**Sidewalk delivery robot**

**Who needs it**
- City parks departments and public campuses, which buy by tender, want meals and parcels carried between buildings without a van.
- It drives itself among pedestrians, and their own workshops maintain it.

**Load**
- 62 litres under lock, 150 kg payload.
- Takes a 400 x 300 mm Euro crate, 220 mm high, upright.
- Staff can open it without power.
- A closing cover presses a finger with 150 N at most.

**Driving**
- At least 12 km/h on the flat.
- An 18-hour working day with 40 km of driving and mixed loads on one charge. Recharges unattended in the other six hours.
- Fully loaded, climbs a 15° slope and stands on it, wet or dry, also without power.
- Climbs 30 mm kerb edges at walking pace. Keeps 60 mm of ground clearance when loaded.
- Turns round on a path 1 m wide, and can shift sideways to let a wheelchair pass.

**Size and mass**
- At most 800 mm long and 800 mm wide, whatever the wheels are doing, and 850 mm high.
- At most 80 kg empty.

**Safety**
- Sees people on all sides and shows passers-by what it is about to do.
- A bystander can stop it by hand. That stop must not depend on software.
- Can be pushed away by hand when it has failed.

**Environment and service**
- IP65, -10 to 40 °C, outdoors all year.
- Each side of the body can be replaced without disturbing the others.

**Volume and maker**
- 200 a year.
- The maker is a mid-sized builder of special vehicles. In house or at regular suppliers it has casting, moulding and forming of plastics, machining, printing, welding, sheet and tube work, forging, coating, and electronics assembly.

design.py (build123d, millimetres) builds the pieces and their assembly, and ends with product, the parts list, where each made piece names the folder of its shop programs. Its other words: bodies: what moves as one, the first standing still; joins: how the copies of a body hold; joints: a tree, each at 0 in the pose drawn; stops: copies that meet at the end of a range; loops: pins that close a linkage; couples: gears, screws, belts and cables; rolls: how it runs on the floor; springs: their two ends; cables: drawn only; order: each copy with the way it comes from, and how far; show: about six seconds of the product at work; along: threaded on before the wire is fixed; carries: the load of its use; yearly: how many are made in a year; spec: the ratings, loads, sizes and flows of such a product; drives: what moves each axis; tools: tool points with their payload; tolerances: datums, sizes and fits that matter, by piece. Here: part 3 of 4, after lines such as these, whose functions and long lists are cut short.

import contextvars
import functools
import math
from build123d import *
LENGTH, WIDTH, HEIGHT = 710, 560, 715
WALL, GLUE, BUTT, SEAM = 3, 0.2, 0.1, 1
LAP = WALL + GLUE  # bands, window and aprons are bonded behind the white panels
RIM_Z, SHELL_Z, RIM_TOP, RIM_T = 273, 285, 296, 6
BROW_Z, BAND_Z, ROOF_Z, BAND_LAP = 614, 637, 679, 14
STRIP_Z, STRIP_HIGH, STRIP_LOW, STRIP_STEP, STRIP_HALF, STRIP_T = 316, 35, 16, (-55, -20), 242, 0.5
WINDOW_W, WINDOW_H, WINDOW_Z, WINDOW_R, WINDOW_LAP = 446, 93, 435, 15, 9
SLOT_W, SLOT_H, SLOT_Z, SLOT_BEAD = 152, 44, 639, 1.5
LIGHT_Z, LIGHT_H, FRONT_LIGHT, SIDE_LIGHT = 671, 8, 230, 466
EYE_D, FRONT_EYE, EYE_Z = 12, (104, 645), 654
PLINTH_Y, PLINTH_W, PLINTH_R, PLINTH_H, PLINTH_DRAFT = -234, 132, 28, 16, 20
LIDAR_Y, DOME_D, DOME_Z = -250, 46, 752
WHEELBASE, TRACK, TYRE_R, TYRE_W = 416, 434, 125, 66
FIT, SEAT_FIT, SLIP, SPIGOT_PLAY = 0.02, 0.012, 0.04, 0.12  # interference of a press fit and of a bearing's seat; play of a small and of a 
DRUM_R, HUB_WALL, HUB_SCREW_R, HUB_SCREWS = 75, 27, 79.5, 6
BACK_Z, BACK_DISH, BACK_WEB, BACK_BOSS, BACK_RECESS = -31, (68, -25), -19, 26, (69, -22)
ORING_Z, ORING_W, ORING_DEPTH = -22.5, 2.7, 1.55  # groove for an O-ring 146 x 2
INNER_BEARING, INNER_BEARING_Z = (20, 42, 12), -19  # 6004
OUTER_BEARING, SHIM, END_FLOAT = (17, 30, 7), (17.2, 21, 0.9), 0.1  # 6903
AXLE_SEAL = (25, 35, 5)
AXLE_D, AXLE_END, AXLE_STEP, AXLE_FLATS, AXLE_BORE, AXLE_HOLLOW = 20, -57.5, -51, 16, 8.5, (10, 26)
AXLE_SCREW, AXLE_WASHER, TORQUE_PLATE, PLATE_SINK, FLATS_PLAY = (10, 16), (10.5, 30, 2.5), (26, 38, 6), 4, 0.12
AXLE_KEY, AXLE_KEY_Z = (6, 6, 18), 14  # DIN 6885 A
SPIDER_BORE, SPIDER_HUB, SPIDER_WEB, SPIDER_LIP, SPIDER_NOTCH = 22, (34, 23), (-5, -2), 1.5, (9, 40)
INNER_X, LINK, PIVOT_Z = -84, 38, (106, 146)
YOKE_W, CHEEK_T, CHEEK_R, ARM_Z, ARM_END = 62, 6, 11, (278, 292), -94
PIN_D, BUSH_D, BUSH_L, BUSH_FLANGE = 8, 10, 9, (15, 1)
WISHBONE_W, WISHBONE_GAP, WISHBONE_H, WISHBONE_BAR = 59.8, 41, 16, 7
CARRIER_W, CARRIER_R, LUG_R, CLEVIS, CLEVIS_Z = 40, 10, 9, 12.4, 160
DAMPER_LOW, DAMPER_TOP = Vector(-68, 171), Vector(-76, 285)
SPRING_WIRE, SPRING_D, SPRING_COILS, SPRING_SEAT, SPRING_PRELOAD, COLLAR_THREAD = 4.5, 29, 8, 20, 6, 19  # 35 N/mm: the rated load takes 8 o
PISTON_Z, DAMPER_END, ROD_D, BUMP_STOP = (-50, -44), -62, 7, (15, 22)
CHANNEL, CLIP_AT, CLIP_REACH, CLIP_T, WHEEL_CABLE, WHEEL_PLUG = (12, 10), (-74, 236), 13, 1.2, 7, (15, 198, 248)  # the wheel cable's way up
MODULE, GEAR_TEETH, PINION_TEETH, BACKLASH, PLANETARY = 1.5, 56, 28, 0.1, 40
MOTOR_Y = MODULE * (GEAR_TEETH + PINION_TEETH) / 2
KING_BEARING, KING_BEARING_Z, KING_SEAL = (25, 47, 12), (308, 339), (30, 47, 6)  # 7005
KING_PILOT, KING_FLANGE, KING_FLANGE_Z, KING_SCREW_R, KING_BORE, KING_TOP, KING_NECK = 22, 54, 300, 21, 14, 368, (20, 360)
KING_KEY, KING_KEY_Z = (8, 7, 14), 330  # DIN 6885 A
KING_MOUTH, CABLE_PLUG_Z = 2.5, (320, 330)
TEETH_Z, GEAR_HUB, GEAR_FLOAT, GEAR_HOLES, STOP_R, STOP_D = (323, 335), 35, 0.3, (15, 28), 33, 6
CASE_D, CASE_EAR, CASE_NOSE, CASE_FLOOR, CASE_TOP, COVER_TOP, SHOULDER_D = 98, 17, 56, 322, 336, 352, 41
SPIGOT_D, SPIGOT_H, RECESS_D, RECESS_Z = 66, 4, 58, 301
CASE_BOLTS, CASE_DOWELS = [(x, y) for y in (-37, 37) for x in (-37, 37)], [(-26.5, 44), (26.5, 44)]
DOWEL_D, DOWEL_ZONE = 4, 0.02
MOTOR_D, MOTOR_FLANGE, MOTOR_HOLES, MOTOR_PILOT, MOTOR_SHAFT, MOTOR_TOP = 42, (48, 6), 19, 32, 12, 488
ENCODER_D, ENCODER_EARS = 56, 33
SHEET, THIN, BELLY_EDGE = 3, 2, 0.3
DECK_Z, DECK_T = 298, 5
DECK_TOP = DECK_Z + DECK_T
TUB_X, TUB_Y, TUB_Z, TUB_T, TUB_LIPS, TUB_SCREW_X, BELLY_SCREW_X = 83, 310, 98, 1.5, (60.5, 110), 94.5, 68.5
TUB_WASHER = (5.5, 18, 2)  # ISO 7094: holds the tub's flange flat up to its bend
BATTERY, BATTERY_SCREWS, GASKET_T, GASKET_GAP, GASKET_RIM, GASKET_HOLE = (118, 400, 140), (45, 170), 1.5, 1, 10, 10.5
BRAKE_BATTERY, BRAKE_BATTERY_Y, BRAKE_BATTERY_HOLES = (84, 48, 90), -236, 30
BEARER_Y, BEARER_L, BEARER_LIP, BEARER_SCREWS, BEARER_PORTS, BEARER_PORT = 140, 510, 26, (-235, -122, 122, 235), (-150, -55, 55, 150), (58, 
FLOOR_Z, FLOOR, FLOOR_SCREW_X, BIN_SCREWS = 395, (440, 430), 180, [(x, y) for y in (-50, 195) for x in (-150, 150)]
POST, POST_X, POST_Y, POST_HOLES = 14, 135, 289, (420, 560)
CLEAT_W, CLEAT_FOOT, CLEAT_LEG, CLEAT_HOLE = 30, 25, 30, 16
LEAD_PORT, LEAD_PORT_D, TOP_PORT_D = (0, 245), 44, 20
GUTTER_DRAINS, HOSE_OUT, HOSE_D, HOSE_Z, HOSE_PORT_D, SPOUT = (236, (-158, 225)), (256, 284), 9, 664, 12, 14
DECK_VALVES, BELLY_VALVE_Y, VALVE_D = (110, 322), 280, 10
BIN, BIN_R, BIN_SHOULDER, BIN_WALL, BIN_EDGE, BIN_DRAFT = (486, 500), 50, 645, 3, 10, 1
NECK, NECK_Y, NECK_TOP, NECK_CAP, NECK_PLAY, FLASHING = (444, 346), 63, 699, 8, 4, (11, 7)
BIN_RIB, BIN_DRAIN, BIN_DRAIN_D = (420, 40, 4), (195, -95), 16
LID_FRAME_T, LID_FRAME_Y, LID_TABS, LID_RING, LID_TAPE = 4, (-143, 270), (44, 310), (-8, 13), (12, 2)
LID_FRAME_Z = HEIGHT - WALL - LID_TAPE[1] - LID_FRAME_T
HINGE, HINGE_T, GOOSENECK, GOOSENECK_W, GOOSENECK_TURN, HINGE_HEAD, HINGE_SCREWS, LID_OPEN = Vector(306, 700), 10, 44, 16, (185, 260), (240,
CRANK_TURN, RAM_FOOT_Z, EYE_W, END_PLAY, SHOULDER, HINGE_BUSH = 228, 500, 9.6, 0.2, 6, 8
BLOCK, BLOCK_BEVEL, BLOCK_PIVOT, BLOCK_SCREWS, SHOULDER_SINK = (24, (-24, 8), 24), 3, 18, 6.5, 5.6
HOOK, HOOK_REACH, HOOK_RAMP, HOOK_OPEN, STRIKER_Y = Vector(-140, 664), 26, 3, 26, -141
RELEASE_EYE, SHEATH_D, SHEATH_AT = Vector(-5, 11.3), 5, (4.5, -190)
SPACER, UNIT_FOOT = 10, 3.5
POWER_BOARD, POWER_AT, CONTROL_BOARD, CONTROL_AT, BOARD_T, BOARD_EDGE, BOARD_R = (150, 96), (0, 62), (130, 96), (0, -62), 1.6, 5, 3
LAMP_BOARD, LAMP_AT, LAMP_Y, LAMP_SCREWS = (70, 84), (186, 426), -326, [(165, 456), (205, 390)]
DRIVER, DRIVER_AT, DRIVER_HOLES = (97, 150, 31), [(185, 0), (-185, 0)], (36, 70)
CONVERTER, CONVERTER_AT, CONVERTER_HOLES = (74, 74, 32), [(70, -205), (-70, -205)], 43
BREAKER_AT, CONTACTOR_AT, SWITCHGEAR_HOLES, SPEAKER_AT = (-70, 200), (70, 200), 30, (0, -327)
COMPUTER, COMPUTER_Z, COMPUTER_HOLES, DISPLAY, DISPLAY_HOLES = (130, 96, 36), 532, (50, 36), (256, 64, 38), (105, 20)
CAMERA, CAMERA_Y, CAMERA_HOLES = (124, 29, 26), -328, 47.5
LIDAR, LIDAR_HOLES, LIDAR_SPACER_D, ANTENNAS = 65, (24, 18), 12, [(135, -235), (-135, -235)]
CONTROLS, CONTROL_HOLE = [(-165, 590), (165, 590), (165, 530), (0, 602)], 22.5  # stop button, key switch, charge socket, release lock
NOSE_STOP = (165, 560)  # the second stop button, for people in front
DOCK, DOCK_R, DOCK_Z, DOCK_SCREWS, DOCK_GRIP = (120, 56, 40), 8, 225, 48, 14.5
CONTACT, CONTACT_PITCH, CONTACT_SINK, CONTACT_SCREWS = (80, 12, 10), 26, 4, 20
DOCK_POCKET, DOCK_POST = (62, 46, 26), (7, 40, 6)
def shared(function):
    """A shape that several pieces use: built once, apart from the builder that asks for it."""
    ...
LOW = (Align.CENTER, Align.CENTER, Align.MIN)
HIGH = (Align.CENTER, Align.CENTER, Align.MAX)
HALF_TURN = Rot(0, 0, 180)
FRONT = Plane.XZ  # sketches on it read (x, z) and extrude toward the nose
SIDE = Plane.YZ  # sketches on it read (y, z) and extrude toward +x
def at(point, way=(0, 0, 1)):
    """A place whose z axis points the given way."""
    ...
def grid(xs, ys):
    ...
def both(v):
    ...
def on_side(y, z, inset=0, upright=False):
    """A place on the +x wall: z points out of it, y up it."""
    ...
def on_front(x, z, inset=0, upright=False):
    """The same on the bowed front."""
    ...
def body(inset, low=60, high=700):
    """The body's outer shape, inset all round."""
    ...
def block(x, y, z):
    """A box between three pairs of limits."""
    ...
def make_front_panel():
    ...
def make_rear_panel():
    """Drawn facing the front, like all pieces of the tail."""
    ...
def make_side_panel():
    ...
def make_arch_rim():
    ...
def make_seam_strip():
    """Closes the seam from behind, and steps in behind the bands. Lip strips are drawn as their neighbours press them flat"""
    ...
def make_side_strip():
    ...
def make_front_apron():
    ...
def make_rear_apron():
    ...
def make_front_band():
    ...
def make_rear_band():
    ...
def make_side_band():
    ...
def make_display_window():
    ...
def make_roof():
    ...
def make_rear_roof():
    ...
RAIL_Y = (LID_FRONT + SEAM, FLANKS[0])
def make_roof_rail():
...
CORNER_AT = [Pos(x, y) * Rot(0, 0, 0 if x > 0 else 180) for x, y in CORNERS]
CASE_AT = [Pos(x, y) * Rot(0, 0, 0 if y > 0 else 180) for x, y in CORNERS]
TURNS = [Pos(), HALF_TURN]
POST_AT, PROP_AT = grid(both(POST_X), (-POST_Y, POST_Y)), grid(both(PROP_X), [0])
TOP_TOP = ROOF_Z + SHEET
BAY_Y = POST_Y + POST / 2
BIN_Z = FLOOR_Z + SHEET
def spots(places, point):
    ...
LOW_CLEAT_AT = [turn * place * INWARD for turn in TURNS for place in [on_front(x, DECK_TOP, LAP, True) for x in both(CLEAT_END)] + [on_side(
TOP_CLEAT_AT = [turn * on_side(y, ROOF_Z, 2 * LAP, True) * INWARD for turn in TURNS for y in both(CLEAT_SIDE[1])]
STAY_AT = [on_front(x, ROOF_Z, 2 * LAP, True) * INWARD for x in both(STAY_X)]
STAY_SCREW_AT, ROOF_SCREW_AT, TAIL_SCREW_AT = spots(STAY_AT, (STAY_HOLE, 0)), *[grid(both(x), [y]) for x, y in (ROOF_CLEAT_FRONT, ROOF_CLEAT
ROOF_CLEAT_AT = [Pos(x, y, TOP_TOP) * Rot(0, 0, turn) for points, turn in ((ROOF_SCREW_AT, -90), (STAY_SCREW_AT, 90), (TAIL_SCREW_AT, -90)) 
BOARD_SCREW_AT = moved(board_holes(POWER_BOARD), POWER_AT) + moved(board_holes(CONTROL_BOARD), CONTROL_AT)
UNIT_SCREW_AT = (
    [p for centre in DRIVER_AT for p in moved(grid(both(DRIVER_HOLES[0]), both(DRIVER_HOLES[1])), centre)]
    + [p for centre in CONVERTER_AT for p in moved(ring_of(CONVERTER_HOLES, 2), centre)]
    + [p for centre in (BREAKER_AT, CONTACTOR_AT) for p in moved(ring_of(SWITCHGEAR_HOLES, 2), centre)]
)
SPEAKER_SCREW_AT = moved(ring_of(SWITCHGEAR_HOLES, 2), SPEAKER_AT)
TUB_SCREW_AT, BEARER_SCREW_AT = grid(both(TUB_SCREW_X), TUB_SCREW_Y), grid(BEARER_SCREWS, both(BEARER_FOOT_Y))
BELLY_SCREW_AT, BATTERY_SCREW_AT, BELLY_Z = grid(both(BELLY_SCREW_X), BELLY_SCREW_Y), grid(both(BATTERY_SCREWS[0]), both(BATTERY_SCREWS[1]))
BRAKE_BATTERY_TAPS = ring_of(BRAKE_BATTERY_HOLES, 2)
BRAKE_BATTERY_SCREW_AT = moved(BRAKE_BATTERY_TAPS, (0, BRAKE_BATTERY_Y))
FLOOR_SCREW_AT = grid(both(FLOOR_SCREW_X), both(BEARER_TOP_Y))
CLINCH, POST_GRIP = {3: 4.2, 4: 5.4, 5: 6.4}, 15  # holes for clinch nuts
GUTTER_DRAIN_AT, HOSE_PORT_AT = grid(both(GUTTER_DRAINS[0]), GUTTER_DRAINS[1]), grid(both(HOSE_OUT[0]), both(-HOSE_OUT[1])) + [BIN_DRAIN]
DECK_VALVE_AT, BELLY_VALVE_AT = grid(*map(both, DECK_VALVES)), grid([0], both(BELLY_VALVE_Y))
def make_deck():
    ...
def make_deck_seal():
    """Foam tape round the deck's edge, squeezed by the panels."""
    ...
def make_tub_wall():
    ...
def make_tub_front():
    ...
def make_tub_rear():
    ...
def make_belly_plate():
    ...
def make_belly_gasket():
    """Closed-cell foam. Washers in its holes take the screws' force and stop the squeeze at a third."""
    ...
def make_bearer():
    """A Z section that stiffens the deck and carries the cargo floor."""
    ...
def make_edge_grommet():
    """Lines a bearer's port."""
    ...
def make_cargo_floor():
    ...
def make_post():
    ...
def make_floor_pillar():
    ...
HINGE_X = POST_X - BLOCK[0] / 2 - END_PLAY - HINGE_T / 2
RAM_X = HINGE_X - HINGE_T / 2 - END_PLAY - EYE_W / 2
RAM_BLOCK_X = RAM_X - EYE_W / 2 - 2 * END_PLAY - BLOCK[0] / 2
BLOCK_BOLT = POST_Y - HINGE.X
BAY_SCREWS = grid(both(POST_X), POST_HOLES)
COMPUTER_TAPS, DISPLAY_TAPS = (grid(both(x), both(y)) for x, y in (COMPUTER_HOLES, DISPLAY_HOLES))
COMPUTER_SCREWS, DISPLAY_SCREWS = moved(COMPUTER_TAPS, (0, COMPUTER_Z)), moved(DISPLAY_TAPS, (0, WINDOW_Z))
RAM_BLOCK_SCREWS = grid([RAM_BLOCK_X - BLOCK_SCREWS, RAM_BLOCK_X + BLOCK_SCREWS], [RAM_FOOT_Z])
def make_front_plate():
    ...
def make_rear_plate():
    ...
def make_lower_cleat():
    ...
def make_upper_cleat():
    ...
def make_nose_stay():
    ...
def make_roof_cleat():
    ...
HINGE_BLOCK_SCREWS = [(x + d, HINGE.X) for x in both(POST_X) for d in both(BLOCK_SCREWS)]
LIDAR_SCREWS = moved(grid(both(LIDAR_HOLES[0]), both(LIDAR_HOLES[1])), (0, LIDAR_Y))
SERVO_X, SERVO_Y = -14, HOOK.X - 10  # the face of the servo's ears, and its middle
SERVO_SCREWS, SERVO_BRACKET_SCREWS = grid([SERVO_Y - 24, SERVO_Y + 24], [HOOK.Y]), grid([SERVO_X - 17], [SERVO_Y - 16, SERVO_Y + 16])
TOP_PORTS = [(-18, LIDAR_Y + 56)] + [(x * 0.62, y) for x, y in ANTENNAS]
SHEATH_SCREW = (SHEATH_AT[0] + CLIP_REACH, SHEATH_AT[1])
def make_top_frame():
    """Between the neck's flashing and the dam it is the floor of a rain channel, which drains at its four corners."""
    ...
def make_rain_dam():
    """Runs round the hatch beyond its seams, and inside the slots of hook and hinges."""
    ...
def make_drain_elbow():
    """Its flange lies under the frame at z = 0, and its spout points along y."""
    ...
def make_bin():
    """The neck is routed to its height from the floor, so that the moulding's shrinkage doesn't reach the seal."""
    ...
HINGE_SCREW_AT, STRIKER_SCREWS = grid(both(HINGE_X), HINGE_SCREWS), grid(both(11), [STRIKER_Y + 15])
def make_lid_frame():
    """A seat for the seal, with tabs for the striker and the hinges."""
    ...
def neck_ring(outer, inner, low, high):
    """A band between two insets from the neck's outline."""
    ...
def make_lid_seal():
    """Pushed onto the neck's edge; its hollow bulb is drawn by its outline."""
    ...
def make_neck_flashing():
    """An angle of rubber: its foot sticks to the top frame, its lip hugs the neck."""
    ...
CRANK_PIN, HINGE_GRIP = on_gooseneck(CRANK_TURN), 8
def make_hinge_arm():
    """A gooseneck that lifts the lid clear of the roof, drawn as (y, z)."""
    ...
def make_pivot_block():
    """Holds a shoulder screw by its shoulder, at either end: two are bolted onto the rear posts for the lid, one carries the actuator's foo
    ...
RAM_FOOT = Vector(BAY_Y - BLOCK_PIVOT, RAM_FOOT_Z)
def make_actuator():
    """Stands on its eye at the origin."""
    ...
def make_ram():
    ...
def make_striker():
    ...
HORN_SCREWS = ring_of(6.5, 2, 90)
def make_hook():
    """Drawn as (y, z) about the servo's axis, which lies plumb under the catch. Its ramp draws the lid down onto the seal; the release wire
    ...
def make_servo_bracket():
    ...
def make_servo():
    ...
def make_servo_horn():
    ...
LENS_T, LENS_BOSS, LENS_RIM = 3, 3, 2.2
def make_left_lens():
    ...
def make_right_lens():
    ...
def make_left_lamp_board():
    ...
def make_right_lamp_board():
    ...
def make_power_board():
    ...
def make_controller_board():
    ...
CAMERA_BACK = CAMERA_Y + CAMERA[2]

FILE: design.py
def make_camera_bezel():
    """A funnel in the band's slot, with a bead round its mouth and a pocket behind it for the depth camera."""
    with BuildPart() as bezel:
        for grow, inset, mode in ((SLOT_BEAD, LAP - GLUE, Mode.SUBTRACT), (-GLUE, LAP - SLOT_BEAD, Mode.INTERSECT)):
            with BuildSketch(FRONT.offset(-CAMERA_Y - 2)), Locations((0, SLOT_Z)):
                SlotOverall(SLOT_W + 2 * grow, SLOT_H + 2 * grow)
            extrude(amount=20)
            add(body(inset), mode=mode)
        fillet(bezel.faces().sort_by_distance(on_front(0, SLOT_Z).position)[0].edges(), SLOT_BEAD - 0.5)
        with BuildSketch(FRONT.offset(-CAMERA_Y - 2)), Locations((0, SLOT_Z)):
            SlotOverall(CAMERA[0] + 5, CAMERA[1] + 5)
        extrude(amount=-CAMERA[2] - 0.5)
        with BuildSketch(FRONT.offset(-CAMERA_Y)), Locations((0, SLOT_Z)):
            SlotOverall(CAMERA[0] + 0.6, CAMERA[1] + 0.6)
        extrude(amount=-CAMERA[2], mode=Mode.SUBTRACT)
        for out, size in ((0, (CAMERA[0] + 0.6, CAMERA[1] + 0.6)), (15, (SLOT_W - 2, SLOT_H - 3))):
            with BuildSketch(FRONT.offset(out - CAMERA_Y)), Locations((0, SLOT_Z)):
                SlotOverall(*size)
        loft(ruled=True, mode=Mode.SUBTRACT)
        cut(tube(0, CLEAR[4], 0, 4), [at((x, CAMERA_BACK, SLOT_Z), (0, 1, 0)) for x in both(CAMERA_HOLES)])
        cut(tube(0, 14, 0, 4), [at((0, CAMERA_BACK, SLOT_Z), (0, 1, 0))])
    return bezel.part


def make_depth_camera():
    """Its back lies on z = 0."""
    with BuildPart() as camera:
        with BuildSketch():
            SlotOverall(*CAMERA[:2])
        extrude(amount=CAMERA[2])
        for d, x in ((10, -47), (4, 0), (10, 24), (10, 47)):
            cut(tube(d - 2.5, d, -0.6, 0), [Pos(x, 0, CAMERA[2])])
        cut(tube(0, 4, 0, 7), level(ring_of(CAMERA_HOLES, 2), 0))
    return camera.part


def make_camera():
    """Its lens ends at z = 0."""
    with BuildPart() as camera:
        add([tube(0, EYE_D - GLUE, -LAP, 0), block(both(8), both(8), (-LAP - 9, -LAP))])
        cut(tube(6, 8, -0.5, 0), [Pos()])
    return camera.part


def light_bar(place, length):
    with BuildPart() as bar:
        with BuildSketch(place):
            SlotOverall(length - GLUE, LIGHT_H - GLUE)
        extrude(amount=20, both=True)
        add(body(LAP), mode=Mode.INTERSECT)
        add(body(LAP + WALL, 50, 710), mode=Mode.SUBTRACT)
    return bar.part


LIDAR_TOP = HEIGHT + PLINTH_H - WALL - 3


def make_lidar():
    base = TOP_TOP + SPACER
    with BuildPart() as lidar:
        with BuildSketch(Plane.XY.offset(base)):
            RectangleRounded(LIDAR, LIDAR, 8)
        extrude(amount=LIDAR_TOP - base)
        add(tube(0, DOME_D, base, DOME_Z - DOME_D / 2))
        with Locations((0, 0, DOME_Z - DOME_D / 2)):
            Sphere(DOME_D / 2, arc_size1=0, align=LOW)
        cut(tube(0, 3, base, base + 9), level(grid(both(LIDAR_HOLES[0]), both(LIDAR_HOLES[1])), 0))
    return lidar.part


def boxed(size, taps=(), radius=3):
    """A bought unit in a plain case, with M4 threads in its base."""
    with BuildPart() as unit:
        with BuildSketch():
            RectangleRounded(*size[:2], radius)
        extrude(amount=size[2])
        if taps:
            cut(tube(0, 4, 0, 9), level(taps, 0))
    return unit.part


def flanged(size, foot, holes, fins=0, studs=()):
    """A bought unit on a foot, with cooling fins or terminal studs on top."""
    with BuildPart() as unit:
        with BuildSketch():
            RectangleRounded(*foot, 3)
            pierce(CLEAR[4], holes)
        extrude(amount=UNIT_FOOT)
        Box(*size, align=LOW)
        if fins:
            with Locations((0, 0, size[2])), GridLocations(size[0] / fins, 0, fins - 1, 1):
                Box(size[0] / fins / 2, size[1], 6, align=HIGH, mode=Mode.SUBTRACT)
        if studs:
            add([place * tube(0, 10, 0, 6) for place in level(studs, size[2])])
    return unit.part


BATTERY_SOCKET, BATTERY_POLES = (40, 24, 20), grid(both(10), [BATTERY[2] + 11])


def make_battery():
    """Its socket faces the nose."""
    with BuildPart() as battery:
        Box(*BATTERY, align=LOW)
        fillet(battery.edges(), 5)
        with Locations((0, BATTERY_SOCKET[1] / 2, BATTERY[2])):
            Box(*BATTERY_SOCKET, align=LOW)
        cut(tube(0, 12, 0, 16), across(BATTERY_POLES))
        cut(tube(0, 6, 0, 10), level(BATTERY_SCREW_AT, 0))
    return battery.part


def make_battery_plug():
    with BuildPart() as plug_:
        with BuildSketch(FRONT), Locations((0, BATTERY_POLES[0][1])):
            SlotOverall(BATTERY_SOCKET[0], BATTERY_SOCKET[2] - 2)
        extrude(amount=BATTERY_SOCKET[1])
        add([place * tube(0, 12, 0, 15) for place in across(BATTERY_POLES)])
    return plug_.part


CONTACT_AT, CONTACT_SCREW_AT = grid([0], both(CONTACT_PITCH / 2)), grid(both(CONTACT_SCREWS), both(CONTACT_PITCH / 2))
CONTACT_BED = DOCK[2] - CONTACT_SINK
DOCK_LUG_Z = CONTACT_BED - DOCK_POST[1]


def make_dock_block():
    with BuildPart() as dock:
        with BuildSketch():
            RectangleRounded(*DOCK[:2], DOCK_R)
            pierce(CLEAR[4], CONTACT_SCREW_AT)
            pierce(DOCK_POST[0] + 2, CONTACT_AT)
        extrude(amount=DOCK[2])
        with BuildSketch():
            RectangleRounded(*DOCK_POCKET[:2], DOCK_R)
        extrude(amount=DOCK_POCKET[2], mode=Mode.SUBTRACT)
        with BuildSketch(Plane.XY.offset(DOCK[2])), Locations(CONTACT_AT):
            SlotOverall(CONTACT[0] + 0.4, CONTACT[1] + 0.4)
        extrude(amount=-CONTACT_SINK, mode=Mode.SUBTRACT)
        cut(tapped(5, DOCK_GRIP), level(ring_of(DOCK_SCREWS, 2), 0, DOWN))
    return dock.part


def make_dock_contact():
    with BuildPart() as contact:
        with BuildSketch():
            SlotOverall(*CONTACT[:2])
            pierce(4, ring_of(CONTACT_SCREWS, 2) + [(0, 0)])
        extrude(amount=CONTACT[2])
    return contact.part


def make_dock_post():
    """Screwed against its strip; the lead's lug is clamped to its far end, so that no plastic lies in the joint."""
    flats, length, stud = DOCK_POST
    with BuildPart() as post:
        add([socket_key(flats, length), tube(0, 4, 0, stud)])
        add(tube(0, 4, -length, 10 - length), mode=Mode.SUBTRACT)
    return post.part


def panel_unit(*head):
    """A control for a 22 mm panel hole, with a thread M22 x 1.5; the panel's face is z = 0."""
    return turned((0, -34), (9.5, -34), (9.5, -14), (11, -14), (11, 0), *head)


# Standard parts

@shared
def socket_key(across_flats, depth):
    return extrude(RegularPolygon(across_flats / 2, 6, major_radius=False), -depth)


def screw(kind, d, length):
    """ISO 4762, ISO 7380 (plain or flanged) or ISO 10642, its seat at the origin."""
    tip = ((0, -length), (0.38 * d, -length), (d / 2, 0.12 * d - length))
    if kind == "ISO10642":
        head, high, key = ((d / 2, -0.62 * d), (1.12 * d, 0), (0, 0)), 0, 0.66 * d
    elif kind == "ISO4762":
        r = {3: 2.75, 4: 3.5, 5: 4.25, 6: 5}[d]
        head, high, key = ((d / 2, 0), (r, 0), (r, 0.9 * d), (0.9 * r, d), (0, d)), d, 0.8 * d
    else:
        r, high, key = {3: 2.85, 4: 3.8, 5: 4.75, 6: 5.25, 10: 8.75}[d], 0.55 * d, 0.62 * d
        rim = ((5.9, 0), (5.9, 0.9), (r, 0.9)) if kind == "flanged" else ((r, 0), (r, 0.15 * high))
        head = ((d / 2, 0), *rim, (0.85 * r, 0.5 * high), (0.42 * r, high), (0, high))
    with BuildPart() as fastener:
        add(turned(*tip, *head))
        cut(socket_key(key, 0.35 * d), [Pos(0, 0, high)])
    return fastener.part


def shoulder_screw(length):
    """6 mm shoulder on M5; the shoulder ends at z = 0."""
    with BuildPart() as fastener:
        add(turned((0, -9.5), (2.5, -9.5), (2.5, 0), (2.98, 0), (2.98, length), (5, length), (5, length + 4.5), (0, length + 4.5)))
        cut(socket_key(3, 2.5), [Pos(0, 0, length + 4.5)])
    return fastener.part


def hex_nut(d, flats, high):
    with BuildPart() as nut:
        with BuildSketch():
            RegularPolygon(flats / 2, 6, major_radius=False)
            Circle(d / 2, mode=Mode.SUBTRACT)
        extrude(amount=high)
    return nut.part


def locking_nut(d):
    """ISO 7040, with its nylon ring."""
    flats, high, over = {5: (8, 4.7, 6.2), 6: (10, 5.2, 7)}[d]
    return hex_nut(d, flats, high) + turned((d / 2, high), (0.47 * flats, high), (0.4 * flats, over), (d / 2, over))


def clinch_nut(d):
    body, high = {3: (6.3, 1.5), 4: (7.9, 2), 5: (8.7, 2)}[d]
    return turned((d / 2, -0.9), (CLINCH[d] / 2, -0.9), (CLINCH[d] / 2, 0), (body / 2, 0), (body / 2, high), (d / 2, high))


def dowel(d, length):
    return turned((0, 0), (0.4 * d, 0), (d / 2, 0.1 * d), (d / 2, length - 0.1 * d), (0.4 * d, length), (0, length))


def bearing_rings(bore, outside, width):
    """The balls are drawn as a ridge on the inner ring, which runs in the outer ring's groove"""
    split = bore + (0.46 if outside == KING_BEARING[1] else 0.32) * (outside - bore)
    balls = lambda play: tube(bore, split + 2 + 2 * play, width / 4 - play, 3 * width / 4 + play)
    return tube(bore, split, 0, width) + balls(0), tube(split + 0.06, outside, 0, width) - balls(0.03)


def grommet(hole, wall, bore):
    r = hole / 2
    return turned((bore / 2, -2), (r + 0.5, -2), (r + 1.5, 0), (r, 0), (r, wall), (r + 3, wall), (r + 3, wall + 2), (bore / 2, wall + 2))


def lip_seal(bore, outside, width):
    return turned((bore / 2 + 2, 0), (outside / 2, 0), (outside / 2, width), (outside / 2 - 1.5, width), (outside / 2 - 1.5, 1.5), (bore / 2 + 2.5, 1.5), (bore / 2 + 2, width - 1), (bore / 2, width - 1), (bore / 2, width - 2))


WHEEL_AT = [corner * Pos(0, 0, TYRE_R) * Rot(0, 90, 0) for corner in CORNER_AT]
BONE_AT = [corner * Pos(INNER_X, 0, z) for corner in CORNER_AT for z in PIVOT_Z]
DAMPER_AT = [corner * Pos(DAMPER_TOP.X, 0, DAMPER_TOP.Y) * Rot(0, math.degrees(math.atan2(*tuple(DAMPER_TOP - DAMPER_LOW)[:2])), 0) for corner in CORNER_AT]
PINION_AT = [case * Pos(0, MOTOR_Y) * Rot(0, 0, 180 / PINION_TEETH) for case in CASE_AT]
BEARER_AT = [Rot(0, 0, -90), Rot(0, 0, 90)]
RAM_AT = Pos(RAM_X, RAM_FOOT.X, RAM_FOOT.Y) * Rot(math.degrees(math.atan2(*tuple(RAM_FOOT - CRANK_PIN)[:1], (CRANK_PIN - RAM_FOOT).Y)), 0, 0) * Rot(0, 0, 90)
DOCK_AT = Plane((0, TUB_Y, DOCK_Z), (-1, 0, 0), (0, 1, 0)).location
CONTROL_PLACES = [HALF_TURN * on_front(x, z) for x, z in CONTROLS] + [on_front(*NOSE_STOP)]
EYE_AT = [on_front(*FRONT_EYE, LAP), on_side(0, EYE_Z, LAP), HALF_TURN * on_front(0, EYE_Z, LAP), HALF_TURN * on_side(0, EYE_Z, LAP)]
LAMP_BACK = LAMP_Y + LENS_T + LENS_BOSS + BOARD_T
BOARD_Z = DECK_TOP + SPACER
STUDS = ring_of(12, 2)
AHEAD, ASTERN, LEFT, RIGHT = (0, -1, 0), (0, 1, 0), (1, 0, 0), (-1, 0, 0)
RAIL_AT = [Pos(0, sum(RAIL_Y) / 2) * turn for turn in TURNS]
CLIP_PLACE = Plane((CLIP_AT[0], LONG_PIN / 2, CLIP_AT[1]), LEFT, ASTERN).location
IN_CLIP = (CLIP_AT[0] + CLIP_REACH, LONG_PIN / 2 + CLIP_T + WHEEL_PLUG[0] / 2)
SHEATH_CLAMP_AT = Plane((*SHEATH_SCREW, ROOF_Z), RIGHT, DOWN).location
ELBOW_AT = [Pos(x, y, ROOF_Z) * TURNS[y < 0] for x, y in GUTTER_DRAIN_AT]
RAM_BLOCK_AT = FRONT.offset(-BAY_Y).location * Pos(RAM_BLOCK_X, RAM_FOOT_Z)
SHOULDER_END = BLOCK[0] / 2 - SHOULDER_SINK


def upright(y, x=0, z=0):
    """Stands a piece that was drawn as (x, z) at this y, its top toward the nose."""
    return FRONT.offset(-y).location * Pos(x, z)


def facing(points, y, way):
    return [at((x, y, z), way) for x, z in points]


def copies(piece, frames, places=(Pos(),)):
    return [frame * place * piece for frame in frames for place in places]


if __name__ == "__main__":
    king_rings, inner_rings, outer_rings = bearing_rings(*KING_BEARING), bearing_rings(*INNER_BEARING), bearing_rings(*OUTER_BEARING)
    king_seats, spacer, strip = [Pos(0, 0, z) for z in KING_BEARING_Z], tube(3.2, 6, 0, SPACER), make_side_strip()
    bush = turned((PIN_D / 2 + 0.03, -BUSH_L), (BUSH_D / 2, -BUSH_L), (BUSH_D / 2, 0), (BUSH_FLANGE[0] / 2, 0), (BUSH_FLANGE[0] / 2, BUSH_FLANGE[1]), (PIN_D / 2 + 0.03, BUSH_FLANGE[1]))
    end_light = light_bar(on_front(0, LIGHT_Z, LAP, upright=True), FRONT_LIGHT)
    cleat_nuts = [place * Pos(CLEAT_HOLE, 0, THIN) for place in LOW_CLEAT_AT] + [place * at((CLEAT_HOLE, 0, -THIN), DOWN) for place in TOP_CLEAT_AT]
    cleat_nuts += level(STAY_SCREW_AT, ROOF_Z - THIN, DOWN) + level(ROOF_SCREW_AT, TOP_TOP + THIN)
    assembly = Compound(children=[
        Pos(0, 0, DECK_Z) * make_deck(),  # Deck-1
        Pos(0, 0, DECK_Z) * make_deck_seal(),  # Deck seal-1
        Pos() * make_front_panel(),  # Front panel-1
        HALF_TURN * make_rear_panel(),  # Rear panel-1
        *copies(make_side_panel(), TURNS),  # Side panel
        *copies(make_arch_rim(), TURNS, [on_side(0, SHELL_Z, LAP) * Pos(0, -SHELL_Z, -RIM_T)]),  # Arch rim
        *copies(make_seam_strip(), TURNS),  # Seam strip
        *copies(make_seam_strip().mirror(Plane.YZ), TURNS),  # Mirrored seam strip
        on_side(0, STRIP_Z, -0.1) * strip,  # Side strip-1
        HALF_TURN * on_side(0, STRIP_Z, -0.1 - STRIP_T) * Rot(0, 180, 0) * strip,  # Side strip-2
        Pos() * make_front_apron(),  # Front apron-1

        HALF_TURN * make_rear_apron(),  # Rear apron-1
        Pos() * make_front_band(),  # Front band-1
        HALF_TURN * make_rear_band(),  # Rear band-1
        *copies(make_side_band(), TURNS),  # Side band
        Pos() * make_display_window(),  # Display window-1
        Pos() * make_roof(),  # Roof-1
        Pos() * make_rear_roof(),  # Rear roof-1
        *copies(make_roof_rail(), RAIL_AT),  # Roof rail
        Pos() * make_front_lip(),  # Front lip strip-1
        Pos() * make_rear_lip(),  # Rear lip strip-1
        *copies(make_side_lip(), RAIL_AT),  # Side lip strip
        Pos() * make_lid(),  # Lid-1
        *copies(make_lower_cleat(), LOW_CLEAT_AT),  # Lower cleat
        *copies(make_upper_cleat(), TOP_CLEAT_AT),  # Upper cleat
        *copies(make_nose_stay(), STAY_AT),  # Nose stay
        *copies(make_roof_cleat(), ROOF_CLEAT_AT),  # Roof cleat
        *copies(clinch_nut(4), cleat_nuts),  # Cleat nut
        *copies(clinch_nut(4), level(TAIL_SCREW_AT, ROOF_Z, DOWN) + level([SHEATH_SCREW], TOP_TOP)),  # Frame nut
        *copies(screw("ISO7380", 4, 10), LOW_CLEAT_AT, [at((CLEAT_HOLE, 0, -DECK_T), DOWN)]),  # Lower cleat screw
        *copies(screw("ISO7380", 4, 8), level(spots(TOP_CLEAT_AT, (CLEAT_HOLE, 0)), TOP_TOP) + level(TAIL_SCREW_AT, TOP_TOP + THIN)),  # Upper cleat screw
        *copies(screw("ISO7380", 4, 10), level(STAY_SCREW_AT, TOP_TOP + THIN)),  # Stay screw
        *copies(screw("ISO7380", 4, 8), level(ROOF_SCREW_AT, ROOF_Z, DOWN)),  # Roof screw
        *copies(make_tyre(), [Pos(x, y, TYRE_R) * Rot(0, -90, 0) for x, y in CORNERS]),  # Tyre
        *copies(make_hub_shell(), WHEEL_AT),  # Hub shell
        *copies(make_hub_cover(), WHEEL_AT),  # Hub cover
        *copies(screw("ISO7380", 4, 12), WHEEL_AT, level(HUB_SCREW_AT, BACK_Z, DOWN)),  # Hub screw
        *copies(Torus(DRUM_R - ORING_DEPTH + 1, 1), WHEEL_AT, [Pos(0, 0, ORING_Z)]),  # Hub ring
        *copies(lip_seal(*AXLE_SEAL), WHEEL_AT, [Pos(0, 0, BACK_DISH[1])]),  # Axle seal
        *copies(inner_rings[0], WHEEL_AT, [Pos(0, 0, INNER_BEARING_Z)]),  # Inboard bearing inner
        *copies(inner_rings[1], WHEEL_AT, [Pos(0, 0, INNER_BEARING_Z)]),  # Inboard bearing outer
        *copies(outer_rings[0], WHEEL_AT, [Pos(0, 0, HUB_WALL)]),  # Outboard bearing inner
        *copies(outer_rings[1], WHEEL_AT, [Pos(0, 0, HUB_WALL)]),  # Outboard bearing outer
        *copies(make_axle(), WHEEL_AT),  # Axle
        *copies(tube(WHEEL_CABLE, AXLE_BORE - SLIP, *POTTING_Z), WHEEL_AT),  # Axle sleeve
        *copies(key_slot(AXLE_KEY, AXLE_KEY_REACH), WHEEL_AT, [Pos(0, 0, AXLE_KEY_Z)]),  # Axle key
        *copies(tube(*SHIM[:2], 0, SHIM[2]), WHEEL_AT, [Pos(0, 0, AXLE_SHOULDER)]),  # Bearing shim
        *copies(tube(AXLE_D, AXLE_SEAL[0], CARRIER_FACE, INNER_BEARING_Z), WHEEL_AT),  # Axle spacer
        *copies(make_torque_plate(), WHEEL_AT, [Pos(0, 0, PLATE_BACK)]),  # Torque plate
        *copies(tube(*AXLE_WASHER[:2], -AXLE_WASHER[2], 0), WHEEL_AT, [Pos(0, 0, PLATE_BACK)]),  # Axle washer
        *copies(screw("ISO7380", *AXLE_SCREW), WHEEL_AT, [at((0, 0, PLATE_BACK - AXLE_WASHER[2]), DOWN)]),  # Axle screw
        *copies(make_stator_spider(), WHEEL_AT),  # Stator spider
        *copies(make_stator(), WHEEL_AT),  # Wheel stator
        *copies(make_magnet_ring(), WHEEL_AT),  # Wheel rotor
        *copies(make_brake_magnet(), WHEEL_AT),  # Brake magnet
        *copies(make_brake_disc(), WHEEL_AT, BRAKE_DISC_AT),  # Brake disc
        *copies(screw("ISO7380", 4, 10), WHEEL_AT, level(BRAKE_SCREW_AT, SPIDER_WEB[0], DOWN)),  # Brake screw
        *copies(make_encoder_head(), WHEEL_AT),  # Wheel encoder head
        *copies(tube(2 * BACK_BOSS + 0.1, 60, -6, 0), WHEEL_AT, [Pos(0, 0, INNER_BEARING_END)]),  # Wheel encoder ring
        *copies(make_wheel_cover(), WHEEL_AT),  # Wheel cover
        *copies(screw("ISO7380", 5, 10), WHEEL_AT, [Pos(0, 0, WELL_FLOOR)]),  # Wheel cover screw
        *copies(make_centre_cap(), WHEEL_AT),  # Centre cap
        *copies(make_carrier(), CORNER_AT),  # Carrier
        *copies(make_wishbone(), BONE_AT),  # Wishbone
        *copies(bush, BONE_AT, flanks([(0, 0), (LINK, 0)], WISHBONE_W / 2)),  # Bush
        *copies(make_carrier_pin(), CORNER_AT, across(CARRIER_PINS)),  # Carrier pin
        *copies(screw("flanged", 5, PIN_GRIP), CORNER_AT, flanks(CARRIER_PINS, SHORT_PIN / 2)),  # Carrier pin screw
        *copies(make_yoke_pin(), CORNER_AT, across(CHEEK_PINS)),  # Yoke pin
        *copies(screw("flanged", 5, PIN_GRIP), CORNER_AT, flanks(CHEEK_PINS, LONG_PIN / 2)),  # Yoke pin screw
        *copies(make_cheek(), CORNER_AT, [upright(-YOKE_W / 2), upright(LONG_PIN / 2)]),  # Cheek
        *copies(screw("ISO7380", 5, 16), CORNER_AT, flanks(CHEEK_SCREWS, LONG_PIN / 2)),  # Cheek screw
        *copies(p_clip(WHEEL_PLUG[0]), CORNER_AT, [CLIP_PLACE]),  # Cable clip
        *copies(tube(WHEEL_CABLE, *WHEEL_PLUG), CORNER_AT, [Pos(*IN_CLIP)]),  # Wheel plug
        *copies(screw("ISO7380", 4, 8), CORNER_AT, [CLIP_PLACE * Pos(0, 0, 2 * CLIP_T)]),  # Clip screw
        *copies(make_yoke_web(), CORNER_AT),  # Yoke web
        *copies(make_yoke_arm(), CORNER_AT),  # Yoke arm
        *copies(screw("ISO4762", 6, 16), CORNER_AT, level(KING_SCREW_AT, ARM_Z[0] + 6, DOWN)),  # Yoke screw
        *copies(make_damper_body(), DAMPER_AT),  # Damper body
        *copies(make_damper_rod(), DAMPER_AT),  # Damper rod
        *copies(tube(ROD_D - 0.2, BUMP_STOP[0], 0, BUMP_STOP[1]), DAMPER_AT, [Pos(0, 0, SPRING_SEAT - DAMPER_L)]),  # Bump stop
        *copies(make_spring(), DAMPER_AT, [Pos(0, 0, SPRING_SEAT - DAMPER_L)]),  # Spring
        *copies(make_spring_collar(), DAMPER_AT, [Pos(0, 0, -SPRING_SEAT), Pos(0, 0, 4 - SPRING_SEAT)]),  # Spring collar
        *copies(dowel(PIN_D, CARRIER_W), CORNER_AT, [at((DAMPER_LOW.X, -CARRIER_W / 2, DAMPER_LOW.Y), ASTERN)]),  # Damper pin
        *copies(make_steering_case(), CASE_AT),  # Steering case
        *copies(make_steering_cover(), CASE_AT),  # Steering cover
        *copies(screw("ISO10642", 6, 50), CASE_AT, level(CASE_BOLTS, DECK_Z, DOWN)),  # Case bolt
        *copies(dowel(DOWEL_D, 16), CASE_AT, level(CASE_DOWELS, CASE_TOP - 10)),  # Case dowel
        *copies(make_kingpin(), CASE_AT),  # Kingpin
        *copies(tube(KING_BORE - 1, KING_BORE - SLIP, ARM_Z[1] - 1, KING_TOP), CASE_AT),  # Kingpin sleeve
        *copies(tube(WHEEL_CABLE, KING_BORE - 0.6, *CABLE_PLUG_Z), CASE_AT),  # Cable plug
        *copies(king_rings[0], CASE_AT, king_seats),  # Kingpin bearing inner
        *copies(king_rings[1], CASE_AT, king_seats),  # Kingpin bearing outer
        *copies(lip_seal(*KING_SEAL), CASE_AT, [Pos(0, 0, RECESS_Z + 0.5)]),  # Kingpin seal
        *copies(key_slot(KING_KEY, KING_KEY_REACH), CASE_AT, [Pos(0, 0, KING_KEY_Z)]),  # Kingpin key
        *copies(make_lock_nut(), CASE_AT, [Pos(0, 0, KING_NUT_Z)]),  # Lock nut
        *copies(make_steering_gear(), CASE_AT),  # Steering gear
        *copies(dowel(STOP_D, 16), CASE_AT, [Pos(0, -STOP_R, STOP_FLOOR + 1)]),  # Stop pin
        *copies(make_pinion(), PINION_AT),  # Pinion
        *copies(make_steering_shaft(), PINION_AT),  # Steering shaft
        *copies(make_steering_motor(), CASE_AT, [Pos(0, MOTOR_Y)]),  # Steering motor
        *copies(screw("ISO4762", 4, 16), CASE_AT, level(MOTOR_SCREW_AT, COVER_TOP + MOTOR_FLANGE[1])),  # Motor screw
        *copies(make_encoder_body(), CASE_AT),  # Steering encoder
        *copies(tube(KING_NECK[0], 30, KING_NECK[1], KING_TOP), CASE_AT),  # Steering encoder ring
        *copies(screw("ISO4762", 3, 10), CASE_AT, level(ring_of(ENCODER_EARS, 2), COVER_TOP + 4)),  # Encoder screw
        *copies(make_tub_wall(), TURNS),  # Tub wall
        upright(TUB_T - TUB_Y) * make_tub_front(),  # Tub front-1
        upright(TUB_Y) * make_tub_rear(),  # Tub rear-1
        *copies(tube(*TUB_WASHER[:2], 0, TUB_WASHER[2]), level(TUB_SCREW_AT, DECK_Z - TUB_T, DOWN)),  # Tub washer
        *copies(screw("ISO7380", 5, 10), level(TUB_SCREW_AT, DECK_Z - TUB_T - TUB_WASHER[2], DOWN)),  # Tub screw
        *copies(clinch_nut(5), level(BELLY_SCREW_AT, TUB_Z + TUB_T)),  # Belly nut
        Pos(0, 0, BELLY_Z - THIN) * make_belly_plate(),  # Belly plate-1
        Pos(0, 0, BELLY_Z) * make_belly_gasket(),  # Belly gasket-1
        *copies(tube(5.3, 10, 0, GASKET_GAP), level(BELLY_SCREW_AT, BELLY_Z)),  # Belly washer
        *copies(screw("ISO7380", 5, 8), level(BELLY_SCREW_AT, BELLY_Z - THIN, DOWN)),  # Belly screw
        *copies(grommet(VALVE_D, THIN, 6), level(BELLY_VALVE_AT, BELLY_Z, DOWN)),  # Belly drain
        Pos(0, 0, BELLY_Z) * make_battery(),  # Battery-1
        Pos(0, 0, BELLY_Z) * make_battery_plug(),  # Battery plug-1
        *copies(screw("ISO7380", 6, 10), level(BATTERY_SCREW_AT, BELLY_Z - THIN, DOWN)),  # Battery screw
        Pos(0, BRAKE_BATTERY_Y, BELLY_Z) * boxed(BRAKE_BATTERY, BRAKE_BATTERY_TAPS),  # Brake battery-1
        *copies(screw("ISO7380", 4, 8), level(BRAKE_BATTERY_SCREW_AT, BELLY_Z - THIN, DOWN)),  # Brake battery screw
        DOCK_AT * make_dock_block(),  # Dock block-1
        *copies(screw("ISO7380", 5, 16), [DOCK_AT], level(ring_of(DOCK_SCREWS, 2), -TUB_T, DOWN)),  # Dock screw
        *copies(make_dock_contact(), [DOCK_AT], level(CONTACT_AT, CONTACT_BED)),  # Dock contact
        *copies(screw("ISO4762", 4, 16), [DOCK_AT], level(CONTACT_SCREW_AT, DOCK_POCKET[2], DOWN)),  # Contact screw
        *copies(make_dock_post(), [DOCK_AT], level(CONTACT_AT, CONTACT_BED)),  # Dock post
        *copies(tube(4.3, 9, 0, 0.5), [DOCK_AT], level(CONTACT_AT, DOCK_LUG_Z, DOWN)),  # Lug washer
        *copies(screw("ISO7380", 4, 8), [DOCK_AT], level(CONTACT_AT, DOCK_LUG_Z - 0.5, DOWN)),  # Lug screw
        Pos(*LEAD_PORT, DECK_Z) * grommet(LEAD_PORT_D, DECK_T, 36),  # Deck grommet-1
        *copies(grommet(HOSE_PORT_D, DECK_T, HOSE_D), level(HOSE_PORT_AT, DECK_Z)),  # Hose grommet
        *copies(grommet(VALVE_D, DECK_T, 6), level(DECK_VALVE_AT, DECK_TOP, DOWN)),  # Deck drain
        *copies(grommet(TOP_PORT_D, SHEET, 12), level(TOP_PORTS, ROOF_Z)),  # Top grommet
        *copies(make_bearer(), BEARER_AT),  # Bearer
        *copies(screw("ISO7380", 5, 8), level(BEARER_SCREW_AT, DECK_TOP + THIN)),  # Bearer screw
        *copies(make_edge_grommet(), BEARER_AT, [SIDE.offset(BEARER_Y + THIN / 2).location * Pos(y, BEARER_PORT[2]) for y in BEARER_PORTS]),  # Edge grommet
        *copies(clinch_nut(5), level(FLOOR_SCREW_AT, FLOOR_Z - THIN, DOWN)),  # Floor nut
        Pos(0, 0, FLOOR_Z) * make_cargo_floor(),  # Cargo floor-1
        *copies(screw("ISO7380", 5, 10), level(FLOOR_SCREW_AT, BIN_Z)),  # Floor screw
        *copies(clinch_nut(5), level(BIN_SCREWS, FLOOR_Z, DOWN)),  # Bin nut
        Pos() * make_bin(),  # Bin-1
        *copies(screw("flanged", 5, 10), level(BIN_SCREWS, BIN_Z + BIN_WALL)),  # Bin screw
        Pos(*BIN_DRAIN, BIN_Z) * (grommet(BIN_DRAIN_D, BIN_WALL, 0) + tube(HOSE_D - 4, HOSE_D - 2, -SPOUT, -2)),  # Bin drain-1
        *copies(make_post(), level(POST_AT, 0)),  # Post
        *copies(make_floor_pillar(), level(PROP_AT, 0)),  # Floor pillar
        *copies(screw("ISO10642", 6, 20), level(POST_AT + PROP_AT, DECK_Z, DOWN)),  # Post foot screw
        *copies(screw("ISO7380", 6, 16), level(POST_AT[:2], TOP_TOP) + level(PROP_AT, BIN_Z)),  # Post head screw
        upright(-BAY_Y) * make_front_plate(),  # Front plate-1
        upright(BAY_Y + SHEET) * make_rear_plate(),  # Rear plate-1
        *copies(screw("ISO7380", 5, 16), TURNS, facing(BAY_SCREWS, -BAY_Y - SHEET, AHEAD)),  # Plate screw
        Pos(0, 0, ROOF_Z) * make_top_frame(),  # Top frame-1
        Pos(0, 0, TOP_TOP) * make_rain_dam(),  # Rain dam-1
        Pos() * make_neck_flashing(),  # Neck flashing-1
        *copies(make_drain_elbow(), ELBOW_AT),  # Drain elbow
        Pos(0, 0, LID_FRAME_Z) * make_lid_frame(),  # Lid frame-1
        Pos(0, 0, LID_FRAME_Z + LID_FRAME_T) * neck_ring(-LID_TAPE[0] / 2, LID_TAPE[0] / 2, 0, LID_TAPE[1]),  # Lid tape-1
        Pos(0, 0, NECK_TOP) * make_lid_seal(),  # Lid seal-1
        *copies(make_hinge_arm(), [SIDE.offset(x - HINGE_T / 2).location for x in both(HINGE_X)]),  # Hinge arm
        *copies(tube(SHOULDER + 0.03, HINGE_BUSH, -HINGE_T / 2, HINGE_T / 2), [at((x, HINGE.X, HINGE.Y), LEFT) for x in both(HINGE_X)]),  # Hinge bush
        *copies(screw("ISO10642", 5, 12), level(HINGE_SCREW_AT, LID_FRAME_Z + LID_FRAME_T)),  # Lid screw
        Rot(0, 0, 90) * make_striker(),  # Striker-1
        *copies(clinch_nut(3), level(STRIKER_SCREWS, LID_FRAME_Z - THIN, DOWN) + [at((SERVO_X - THIN, y, z), RIGHT) for y, z in SERVO_SCREWS]),  # Latch nut
        *copies(screw("ISO10642", 3, 8), level(STRIKER_SCREWS, LID_FRAME_Z + LID_FRAME_T)),  # Striker screw
        *copies(make_pivot_block(), [Pos(x, HINGE.X, TOP_TOP) for x in both(POST_X)] + [RAM_BLOCK_AT]),  # Pivot block
        *copies(screw("ISO7380", 6, 35), level(POST_AT[2:], TOP_TOP + BLOCK[2]) + [RAM_BLOCK_AT * Pos(0, BLOCK_BOLT, BLOCK[2])]),  # Block bolt
        RAM_BLOCK_AT * at((0, BLOCK_BOLT, -SHEET), DOWN) * locking_nut(6),  # Block nut-1
        *copies(screw("ISO7380", 4, 10), level(HINGE_BLOCK_SCREWS, ROOF_Z, DOWN) + facing(RAM_BLOCK_SCREWS, BAY_Y + SHEET, ASTERN)),  # Block screw
        *copies(shoulder_screw(16), [at((side * (POST_X - SHOULDER_END), HINGE.X, HINGE.Y), (-side, 0, 0)) for side in both(1)] + [RAM_BLOCK_AT * at((SHOULDER_END, 0, BLOCK_PIVOT), LEFT)]),  # Hinge screw
        at((HINGE_X + HINGE_T / 2, CRANK_PIN.X, CRANK_PIN.Y), RIGHT) * shoulder_screw(20),  # Crank screw-1
        at((HINGE_X + HINGE_T / 2, CRANK_PIN.X, CRANK_PIN.Y), LEFT) * locking_nut(5),  # Crank nut-1
        RAM_AT * make_actuator(),  # Lid actuator-1
        RAM_AT * make_ram(),  # Actuator ram-1
        Pos() * make_servo_bracket(),  # Servo bracket-1
        *copies(clinch_nut(4), level(SERVO_BRACKET_SCREWS, ROOF_Z - THIN, DOWN)),  # Bracket nut
        *copies(screw("ISO7380", 4, 8), level(SERVO_BRACKET_SCREWS, TOP_TOP)),  # Bracket screw
        Pos() * make_servo(),  # Latch servo-1
        SIDE.location * Pos(HOOK) * make_servo_horn(),  # Servo horn-1
        *copies(screw("ISO7380", 3, 6), [at((SERVO_X + 2, y, z), LEFT) for y, z in SERVO_SCREWS]),  # Servo screw
        SIDE.location * Pos(HOOK) * make_hook(),  # Hook-1
        *copies(screw("ISO7380", 3, 6), [SIDE.location * Pos(HOOK)], level(HORN_SCREWS, SHEET)),  # Hook screw
        SHEATH_CLAMP_AT * p_clip(SHEATH_D),  # Sheath clamp-1
        SHEATH_CLAMP_AT * Pos(0, 0, 2 * CLIP_T) * screw("ISO7380", 4, 10),  # Sheath screw-1
        Pos(*POWER_AT, BOARD_Z) * make_power_board(),  # Power board-1
        Pos(*CONTROL_AT, BOARD_Z) * make_controller_board(),  # Controller board-1
        *copies(spacer, level(BOARD_SCREW_AT, DECK_TOP)),  # Spacer
        *copies(screw("ISO4762", 3, 16), level(BOARD_SCREW_AT, BOARD_Z + BOARD_T)),  # Board screw
        *copies(flanged((DRIVER[0], DRIVER[1] - 22, DRIVER[2]), DRIVER[:2], grid(both(DRIVER_HOLES[0]), both(DRIVER_HOLES[1])), 10), level(DRIVER_AT, DECK_TOP)),  # Wheel driver
        *copies(flanged(CONVERTER, (2 * CONVERTER_HOLES + 12, 20), ring_of(CONVERTER_HOLES, 2), 9), level(CONVERTER_AT[:1], DECK_TOP)),  # Converter 24 V
        *copies(flanged(CONVERTER, (2 * CONVERTER_HOLES + 12, 20), ring_of(CONVERTER_HOLES, 2), 9), level(CONVERTER_AT[1:], DECK_TOP)),  # Converter 12 V
        Pos(*BREAKER_AT, DECK_TOP) * flanged((46, 42, 44), (72, 42), ring_of(SWITCHGEAR_HOLES, 2), 0, STUDS),  # Breaker-1
        Pos(*CONTACTOR_AT, DECK_TOP) * flanged((44, 44, 44), (72, 30), ring_of(SWITCHGEAR_HOLES, 2), 0, STUDS),  # Contactor-1
        Pos(*SPEAKER_AT, DECK_Z) * Rot(180, 0, 0) * flanged((48, 32, 26), (72, 32), ring_of(SWITCHGEAR_HOLES, 2)),  # Speaker-1
        *copies(screw("ISO7380", 4, 8), level(UNIT_SCREW_AT, DECK_TOP + UNIT_FOOT) + level(SPEAKER_SCREW_AT, DECK_Z - UNIT_FOOT, DOWN)),  # Unit screw
        upright(-BAY_Y, 0, COMPUTER_Z) * Rot(0, 180, 0) * boxed(COMPUTER, COMPUTER_TAPS),  # Computer-1
        upright(-BAY_Y - SHEET, 0, WINDOW_Z) * boxed(DISPLAY, DISPLAY_TAPS),  # Display-1
        *copies(screw("ISO7380", 4, 10), facing(COMPUTER_SCREWS, -BAY_Y - SHEET, AHEAD) + facing(DISPLAY_SCREWS, -BAY_Y, ASTERN)),  # Computer screw
        Pos() * make_left_lens(),  # Left lens-1
        Pos() * make_right_lens(),  # Right lens-1
        upright(LAMP_BACK, *LAMP_AT) * make_left_lamp_board(),  # Left lamp board-1
        upright(LAMP_BACK, -LAMP_AT[0], LAMP_AT[1]) * make_right_lamp_board(),  # Right lamp board-1
        *copies(turned((0, -6.5), (0.2, -6.5), (1.1, -4.74), (1.1, 0), (2.1, 0), (2.1, 1.06), (1.4, 1.83), (0, 1.83)), facing([(side * x, z) for side in both(1) for x, z in LAMP_SCREWS], LAMP_BACK, ASTERN)),  # Lamp screw
        Pos() * end_light,  # Front light-1
        HALF_TURN * end_light,  # Rear light-1
        *copies(light_bar(on_side(0, LIGHT_Z, LAP), SIDE_LIGHT), TURNS),  # Side light
        Pos() * make_camera_bezel(),  # Camera bezel-1

        upright(CAMERA_BACK, 0, SLOT_Z) * make_depth_camera(),  # Depth camera-1
        *copies(screw("ISO7380", 4, 8), facing(grid(both(CAMERA_HOLES), [SLOT_Z]), CAMERA_BACK + 2.5, ASTERN)),  # Camera screw
        *copies(make_camera(), EYE_AT),  # Camera
        *copies(tube(3.2, LIDAR_SPACER_D, 0, SPACER), level(LIDAR_SCREWS, TOP_TOP)),  # Lidar spacer
        Pos(0, LIDAR_Y) * make_lidar(),  # Lidar-1
        Pos(0, LIDAR_Y, LIDAR_TOP) * tube(DOME_D, LIDAR - 3, 0, 4.5),  # Lidar seal-1
        *copies(screw("ISO4762", 3, 20), level(LIDAR_SCREWS, ROOF_Z, DOWN)),  # Lidar screw
        Pos(*ANTENNAS[0], TOP_TOP) * turned((0, 0), (30, 0), (30, 10), (24, 16), (0, 16)),  # Satellite antenna-1
        Pos(*ANTENNAS[1], TOP_TOP) * boxed((60, 44, 12), radius=8),  # Radio antenna-1
        *copies(panel_unit((14.5, 0), (14.5, 8), (9, 8), (9, 12), (20, 12), (20, 17), (13, 21), (0, 22)), CONTROL_PLACES[::4]),  # Stop button
        CONTROL_PLACES[1] * panel_unit((14.5, 0), (14.5, 4), (11, 7), (0, 7)),  # Key switch-1
        CONTROL_PLACES[2] * panel_unit((15, 0), (15, 3), (13, 3), (13, 12), (0, 12)),  # Charge socket-1
        CONTROL_PLACES[3] * panel_unit((14, 0), (14, 2), (12, 4), (0, 4)),  # Release lock-1
        *copies(hex_nut(22, 27, 5), CONTROL_PLACES, [Pos(0, 0, -WALL - 5.13)]),  # Panel nut
    ])


def one(name, k=0):
    return f"{name}-{k + 1}"


def some(name, count, k=0):
    """The k-th set of so many copies."""
    return [one(name, k * count + n) for n in range(count)]


def each(k, *names):
    return [one(name, k) for name in names]


def xyz(place, *point):
    return [round(v, 3) for v in (place * Pos(*point)).position]


def toward(place, *way):
    return [round(b - a, 4) for a, b in zip(place.position, (place * Pos(*way)).position)]


def made(material, finish, *names, **more):
    return {name: {"folder": name.lower().replace(" ", "_"), "material": material, "finish": finish, **more} for name in names}


def standard(size, *names, finish="stainless steel", **more):
    return {name: {"bought": size, "finish": finish, **more} for name in names}


def unit(what, material, finish, grams, *names, **more):
    return {name: {"bought": what, "material": material, "finish": finish, "grams": grams, **more} for name in names}


def thread(d, pitch, start, end, male=False, points=((0, 0),)):
    return [{"male": male, "d": d, "pitch": pitch, "from": [x, y, start], "to": [x, y, end]} for x, y in points]


WHITE, GREY, GLOSS, BLACK, AMBER = "white plastic", "#59666f plastic", "#0b0c0e plastic", "#1b1c1e paint", "#ffc24a plastic"
STEEL, ALLOY, SHEET_ALLOY, STAINLESS = "steel", "aluminium 6061-T6", "aluminium 5052-H32", "stainless steel 304"
PANEL_THREAD, LIP_STRIP = thread(22, 1.5, 0, -14, True), "self-adhesive rubber lip strip 12 x 1.5"
GEARMOTOR = f"steering gearmotor: brushless servo 48 V 60 W 0.19 N m with CAN driver and planetary reducer {PLANETARY}:1"
DAMPER = "oil damper, 119 mm between eyes, 25 mm stroke, with a rubber bump stop 15 x 22 on its rod (80 Shore A, 1.5 kN at half its length)"
ACTUATOR, SERVO = "spindle actuator 24 V 300 N 20 mm/s, back-drivable, with a friction brake that slips at 150 N and a potentiometer", "waterproof servo 5 V 1 N m"
HUB_MOTOR, ENCODER = "frameless outer-rotor motor 150 x 28, 48 V 500 W, 15 N m, 1.25 N m/A, with Hall sensors", "absolute encoder, 14 bit, 20 mm hollow shaft"
BRAKE = "spring-applied brake 90 x 32 with three discs, holds 22.5 to 30 N m and slips at 18 to 24 N m, new or worn, air gap preset: lifts at 24 V 20 W, holds open at 12 V 5 W"

PIECES = {
    **made("ABS", WHITE, "Front panel", "Rear panel", "Side panel", "Roof", "Rear roof", "Roof rail", "Lid"),
    **made("ABS", GREY, "Front apron", "Rear apron", "Arch rim", "Side strip"),
    **made("PC", GLOSS, "Front band", "Rear band", "Side band", "Display window"),
    **made("ABS", "#343a3b plastic", "Wheel cover"),
    **made("ABS", "#6a7274 plastic", "Centre cap"),
    **made("HDPE", "#c9cdd0 plastic", "Bin"),
    **made("PC", AMBER, "Left lens", "Right lens"),
    **made("PA12", "#17181a plastic", "Camera bezel"),
    **made("foam", "black rubber", "Belly gasket"),
    **made("acetal (POM)", "black plastic", "Dock block"),
    **made("brass C360", "nickel", "Dock contact"),
    **made("FR4", "green", "Power board", "Controller board", "Left lamp board", "Right lamp board"),
    **made(ALLOY, "#1b1c1e anodised", "Deck", "Hub cover", "Carrier", "Wishbone", "Cheek", "Yoke web", "Yoke arm", "Steering case", "Steering cover"),
    **made(ALLOY, "white paint", "Hub shell"),
    **made(ALLOY, "aluminium", "Cargo floor", "Lid frame", "Post", "Floor pillar", "Pivot block", "Hinge arm", "Stator spider"),
    **made(SHEET_ALLOY, BLACK, "Tub wall", "Tub front", "Tub rear", "Belly plate", "Top frame"),
    **made(SHEET_ALLOY, "aluminium", "Bearer", "Front plate", "Rear plate", "Lower cleat", "Upper cleat", "Nose stay", "Roof cleat", "Servo bracket"),
    **made(STAINLESS, "stainless steel", "Striker", "Hook"),
    **made("stainless steel 420", "stainless steel", "Carrier pin", "Yoke pin"),
    **made("alloy steel 42CrMo4", "zinc steel", "Axle", "Torque plate"),
    **made("alloy steel 42CrMo4", "zinc steel", "Kingpin", threads=thread(KING_D, 1.5, KING_NECK[1], KING_NUT_Z - 1, True)),
    **made("alloy steel 42CrMo4", "blackened steel", "Steering gear", "Pinion"),
    **made("spring steel", "zinc steel", "Spring"),
    # Screws in metal and the kingpins' nuts go in with medium threadlocker.
    **standard("ISO7380 M3x6", "Servo screw", "Hook screw"),
    **standard("ISO7380 M4x8", "Upper cleat screw", "Roof screw", "Clip screw", "Bracket screw", "Unit screw", "Camera screw", "Lug screw", "Brake battery screw"),
    **standard("ISO7380 M4x10", "Lower cleat screw", "Stay screw", "Brake screw", "Block screw", "Computer screw", "Sheath screw"),
    **standard("ISO7380 M4x12", "Hub screw"),
    **standard("ISO7380 M5x8", "Bearer screw", "Belly screw"),
    **standard("ISO7380 M5x10", "Wheel cover screw", "Floor screw", "Tub screw"),
    **standard("ISO7380 M5x16", "Cheek screw", "Dock screw", "Plate screw"),
    **standard("ISO7380 M6x10", "Battery screw"),
    **standard("ISO7380 M6x16", "Post head screw"),
    **standard("ISO7380 M6x35", "Block bolt"),
    **standard("ISO7380 M10x16", "Axle screw"),
    **standard("ISO4762 M3x10", "Encoder screw"),
    **standard("ISO4762 M3x16", "Board screw"),
    **standard("ISO4762 M3x20", "Lidar screw"),
    **standard("ISO4762 M4x16", "Motor screw", "Contact screw"),
    **standard("ISO4762 M6x16", "Yoke screw"),
    **standard("ISO10642 M3x8", "Striker screw"),
    **standard("ISO10642 M5x12", "Lid screw"),
    **standard("ISO10642 M6x20", "Post foot screw"),
    **standard("ISO10642 M6x50", "Case bolt"),
    **standard("TAPPING 2.2x6.5", "Lamp screw"),
    **standard("ISO7089 M5", "Belly washer"),
    **standard("DIN137 M4", "Lug washer"),
    **standard("CLINCH M3", "Latch nut", material="stainless steel 17-4PH"),  # the age-hardened kind that clinches into stainless sheet
    **standard("CLINCH M4", "Cleat nut", "Frame nut", "Bracket nut"),
    **standard("CLINCH M5", "Belly nut", "Floor nut", "Bin nut"),
    **standard("ISO7040 M5", "Crank nut"),
    **standard("ISO7040 M6", "Block nut"),
    **standard("ISO2338 4x16", "Case dowel"),
    **standard("ISO2338 6x16", "Stop pin"),
    **standard("ISO2338 8x40", "Damper pin"),
    **standard("BEARING 6004", "Inboard bearing inner", "Inboard bearing outer", finish=STEEL),
    **standard("ORING 146x2", "Hub ring", finish="black rubber"),
    **unit("flanged button head screw ISO 7380-2 M5 x 10, A2", STAINLESS, "stainless steel", 3, "Carrier pin screw", "Yoke pin screw", "Bin screw", threads=thread(5, 0.8, 0, -10, True)),
    **unit("shoulder screw 6 x 16, M5, A2", STAINLESS, "stainless steel", 7.5, "Hinge screw", threads=thread(5, 0.8, 0, -9.5, True)),
    **unit("shoulder screw 6 x 20, M5, A2", STAINLESS, "stainless steel", 8.5, "Crank screw", threads=thread(5, 0.8, 0, -9.5, True)),
    **unit("lock nut KM5, M25 x 1.5", STEEL, STEEL, 28, "Lock nut", threads=thread(KING_D, 1.5, 0, 7)),
    **unit("large washer ISO 7093, 10.5 x 30 x 2.5, A2", STAINLESS, "stainless steel", 12, "Axle washer"),
    **unit("extra large washer ISO 7094, 5.5 x 18 x 2, A2", STAINLESS, "stainless steel", 3.6, "Tub washer"),
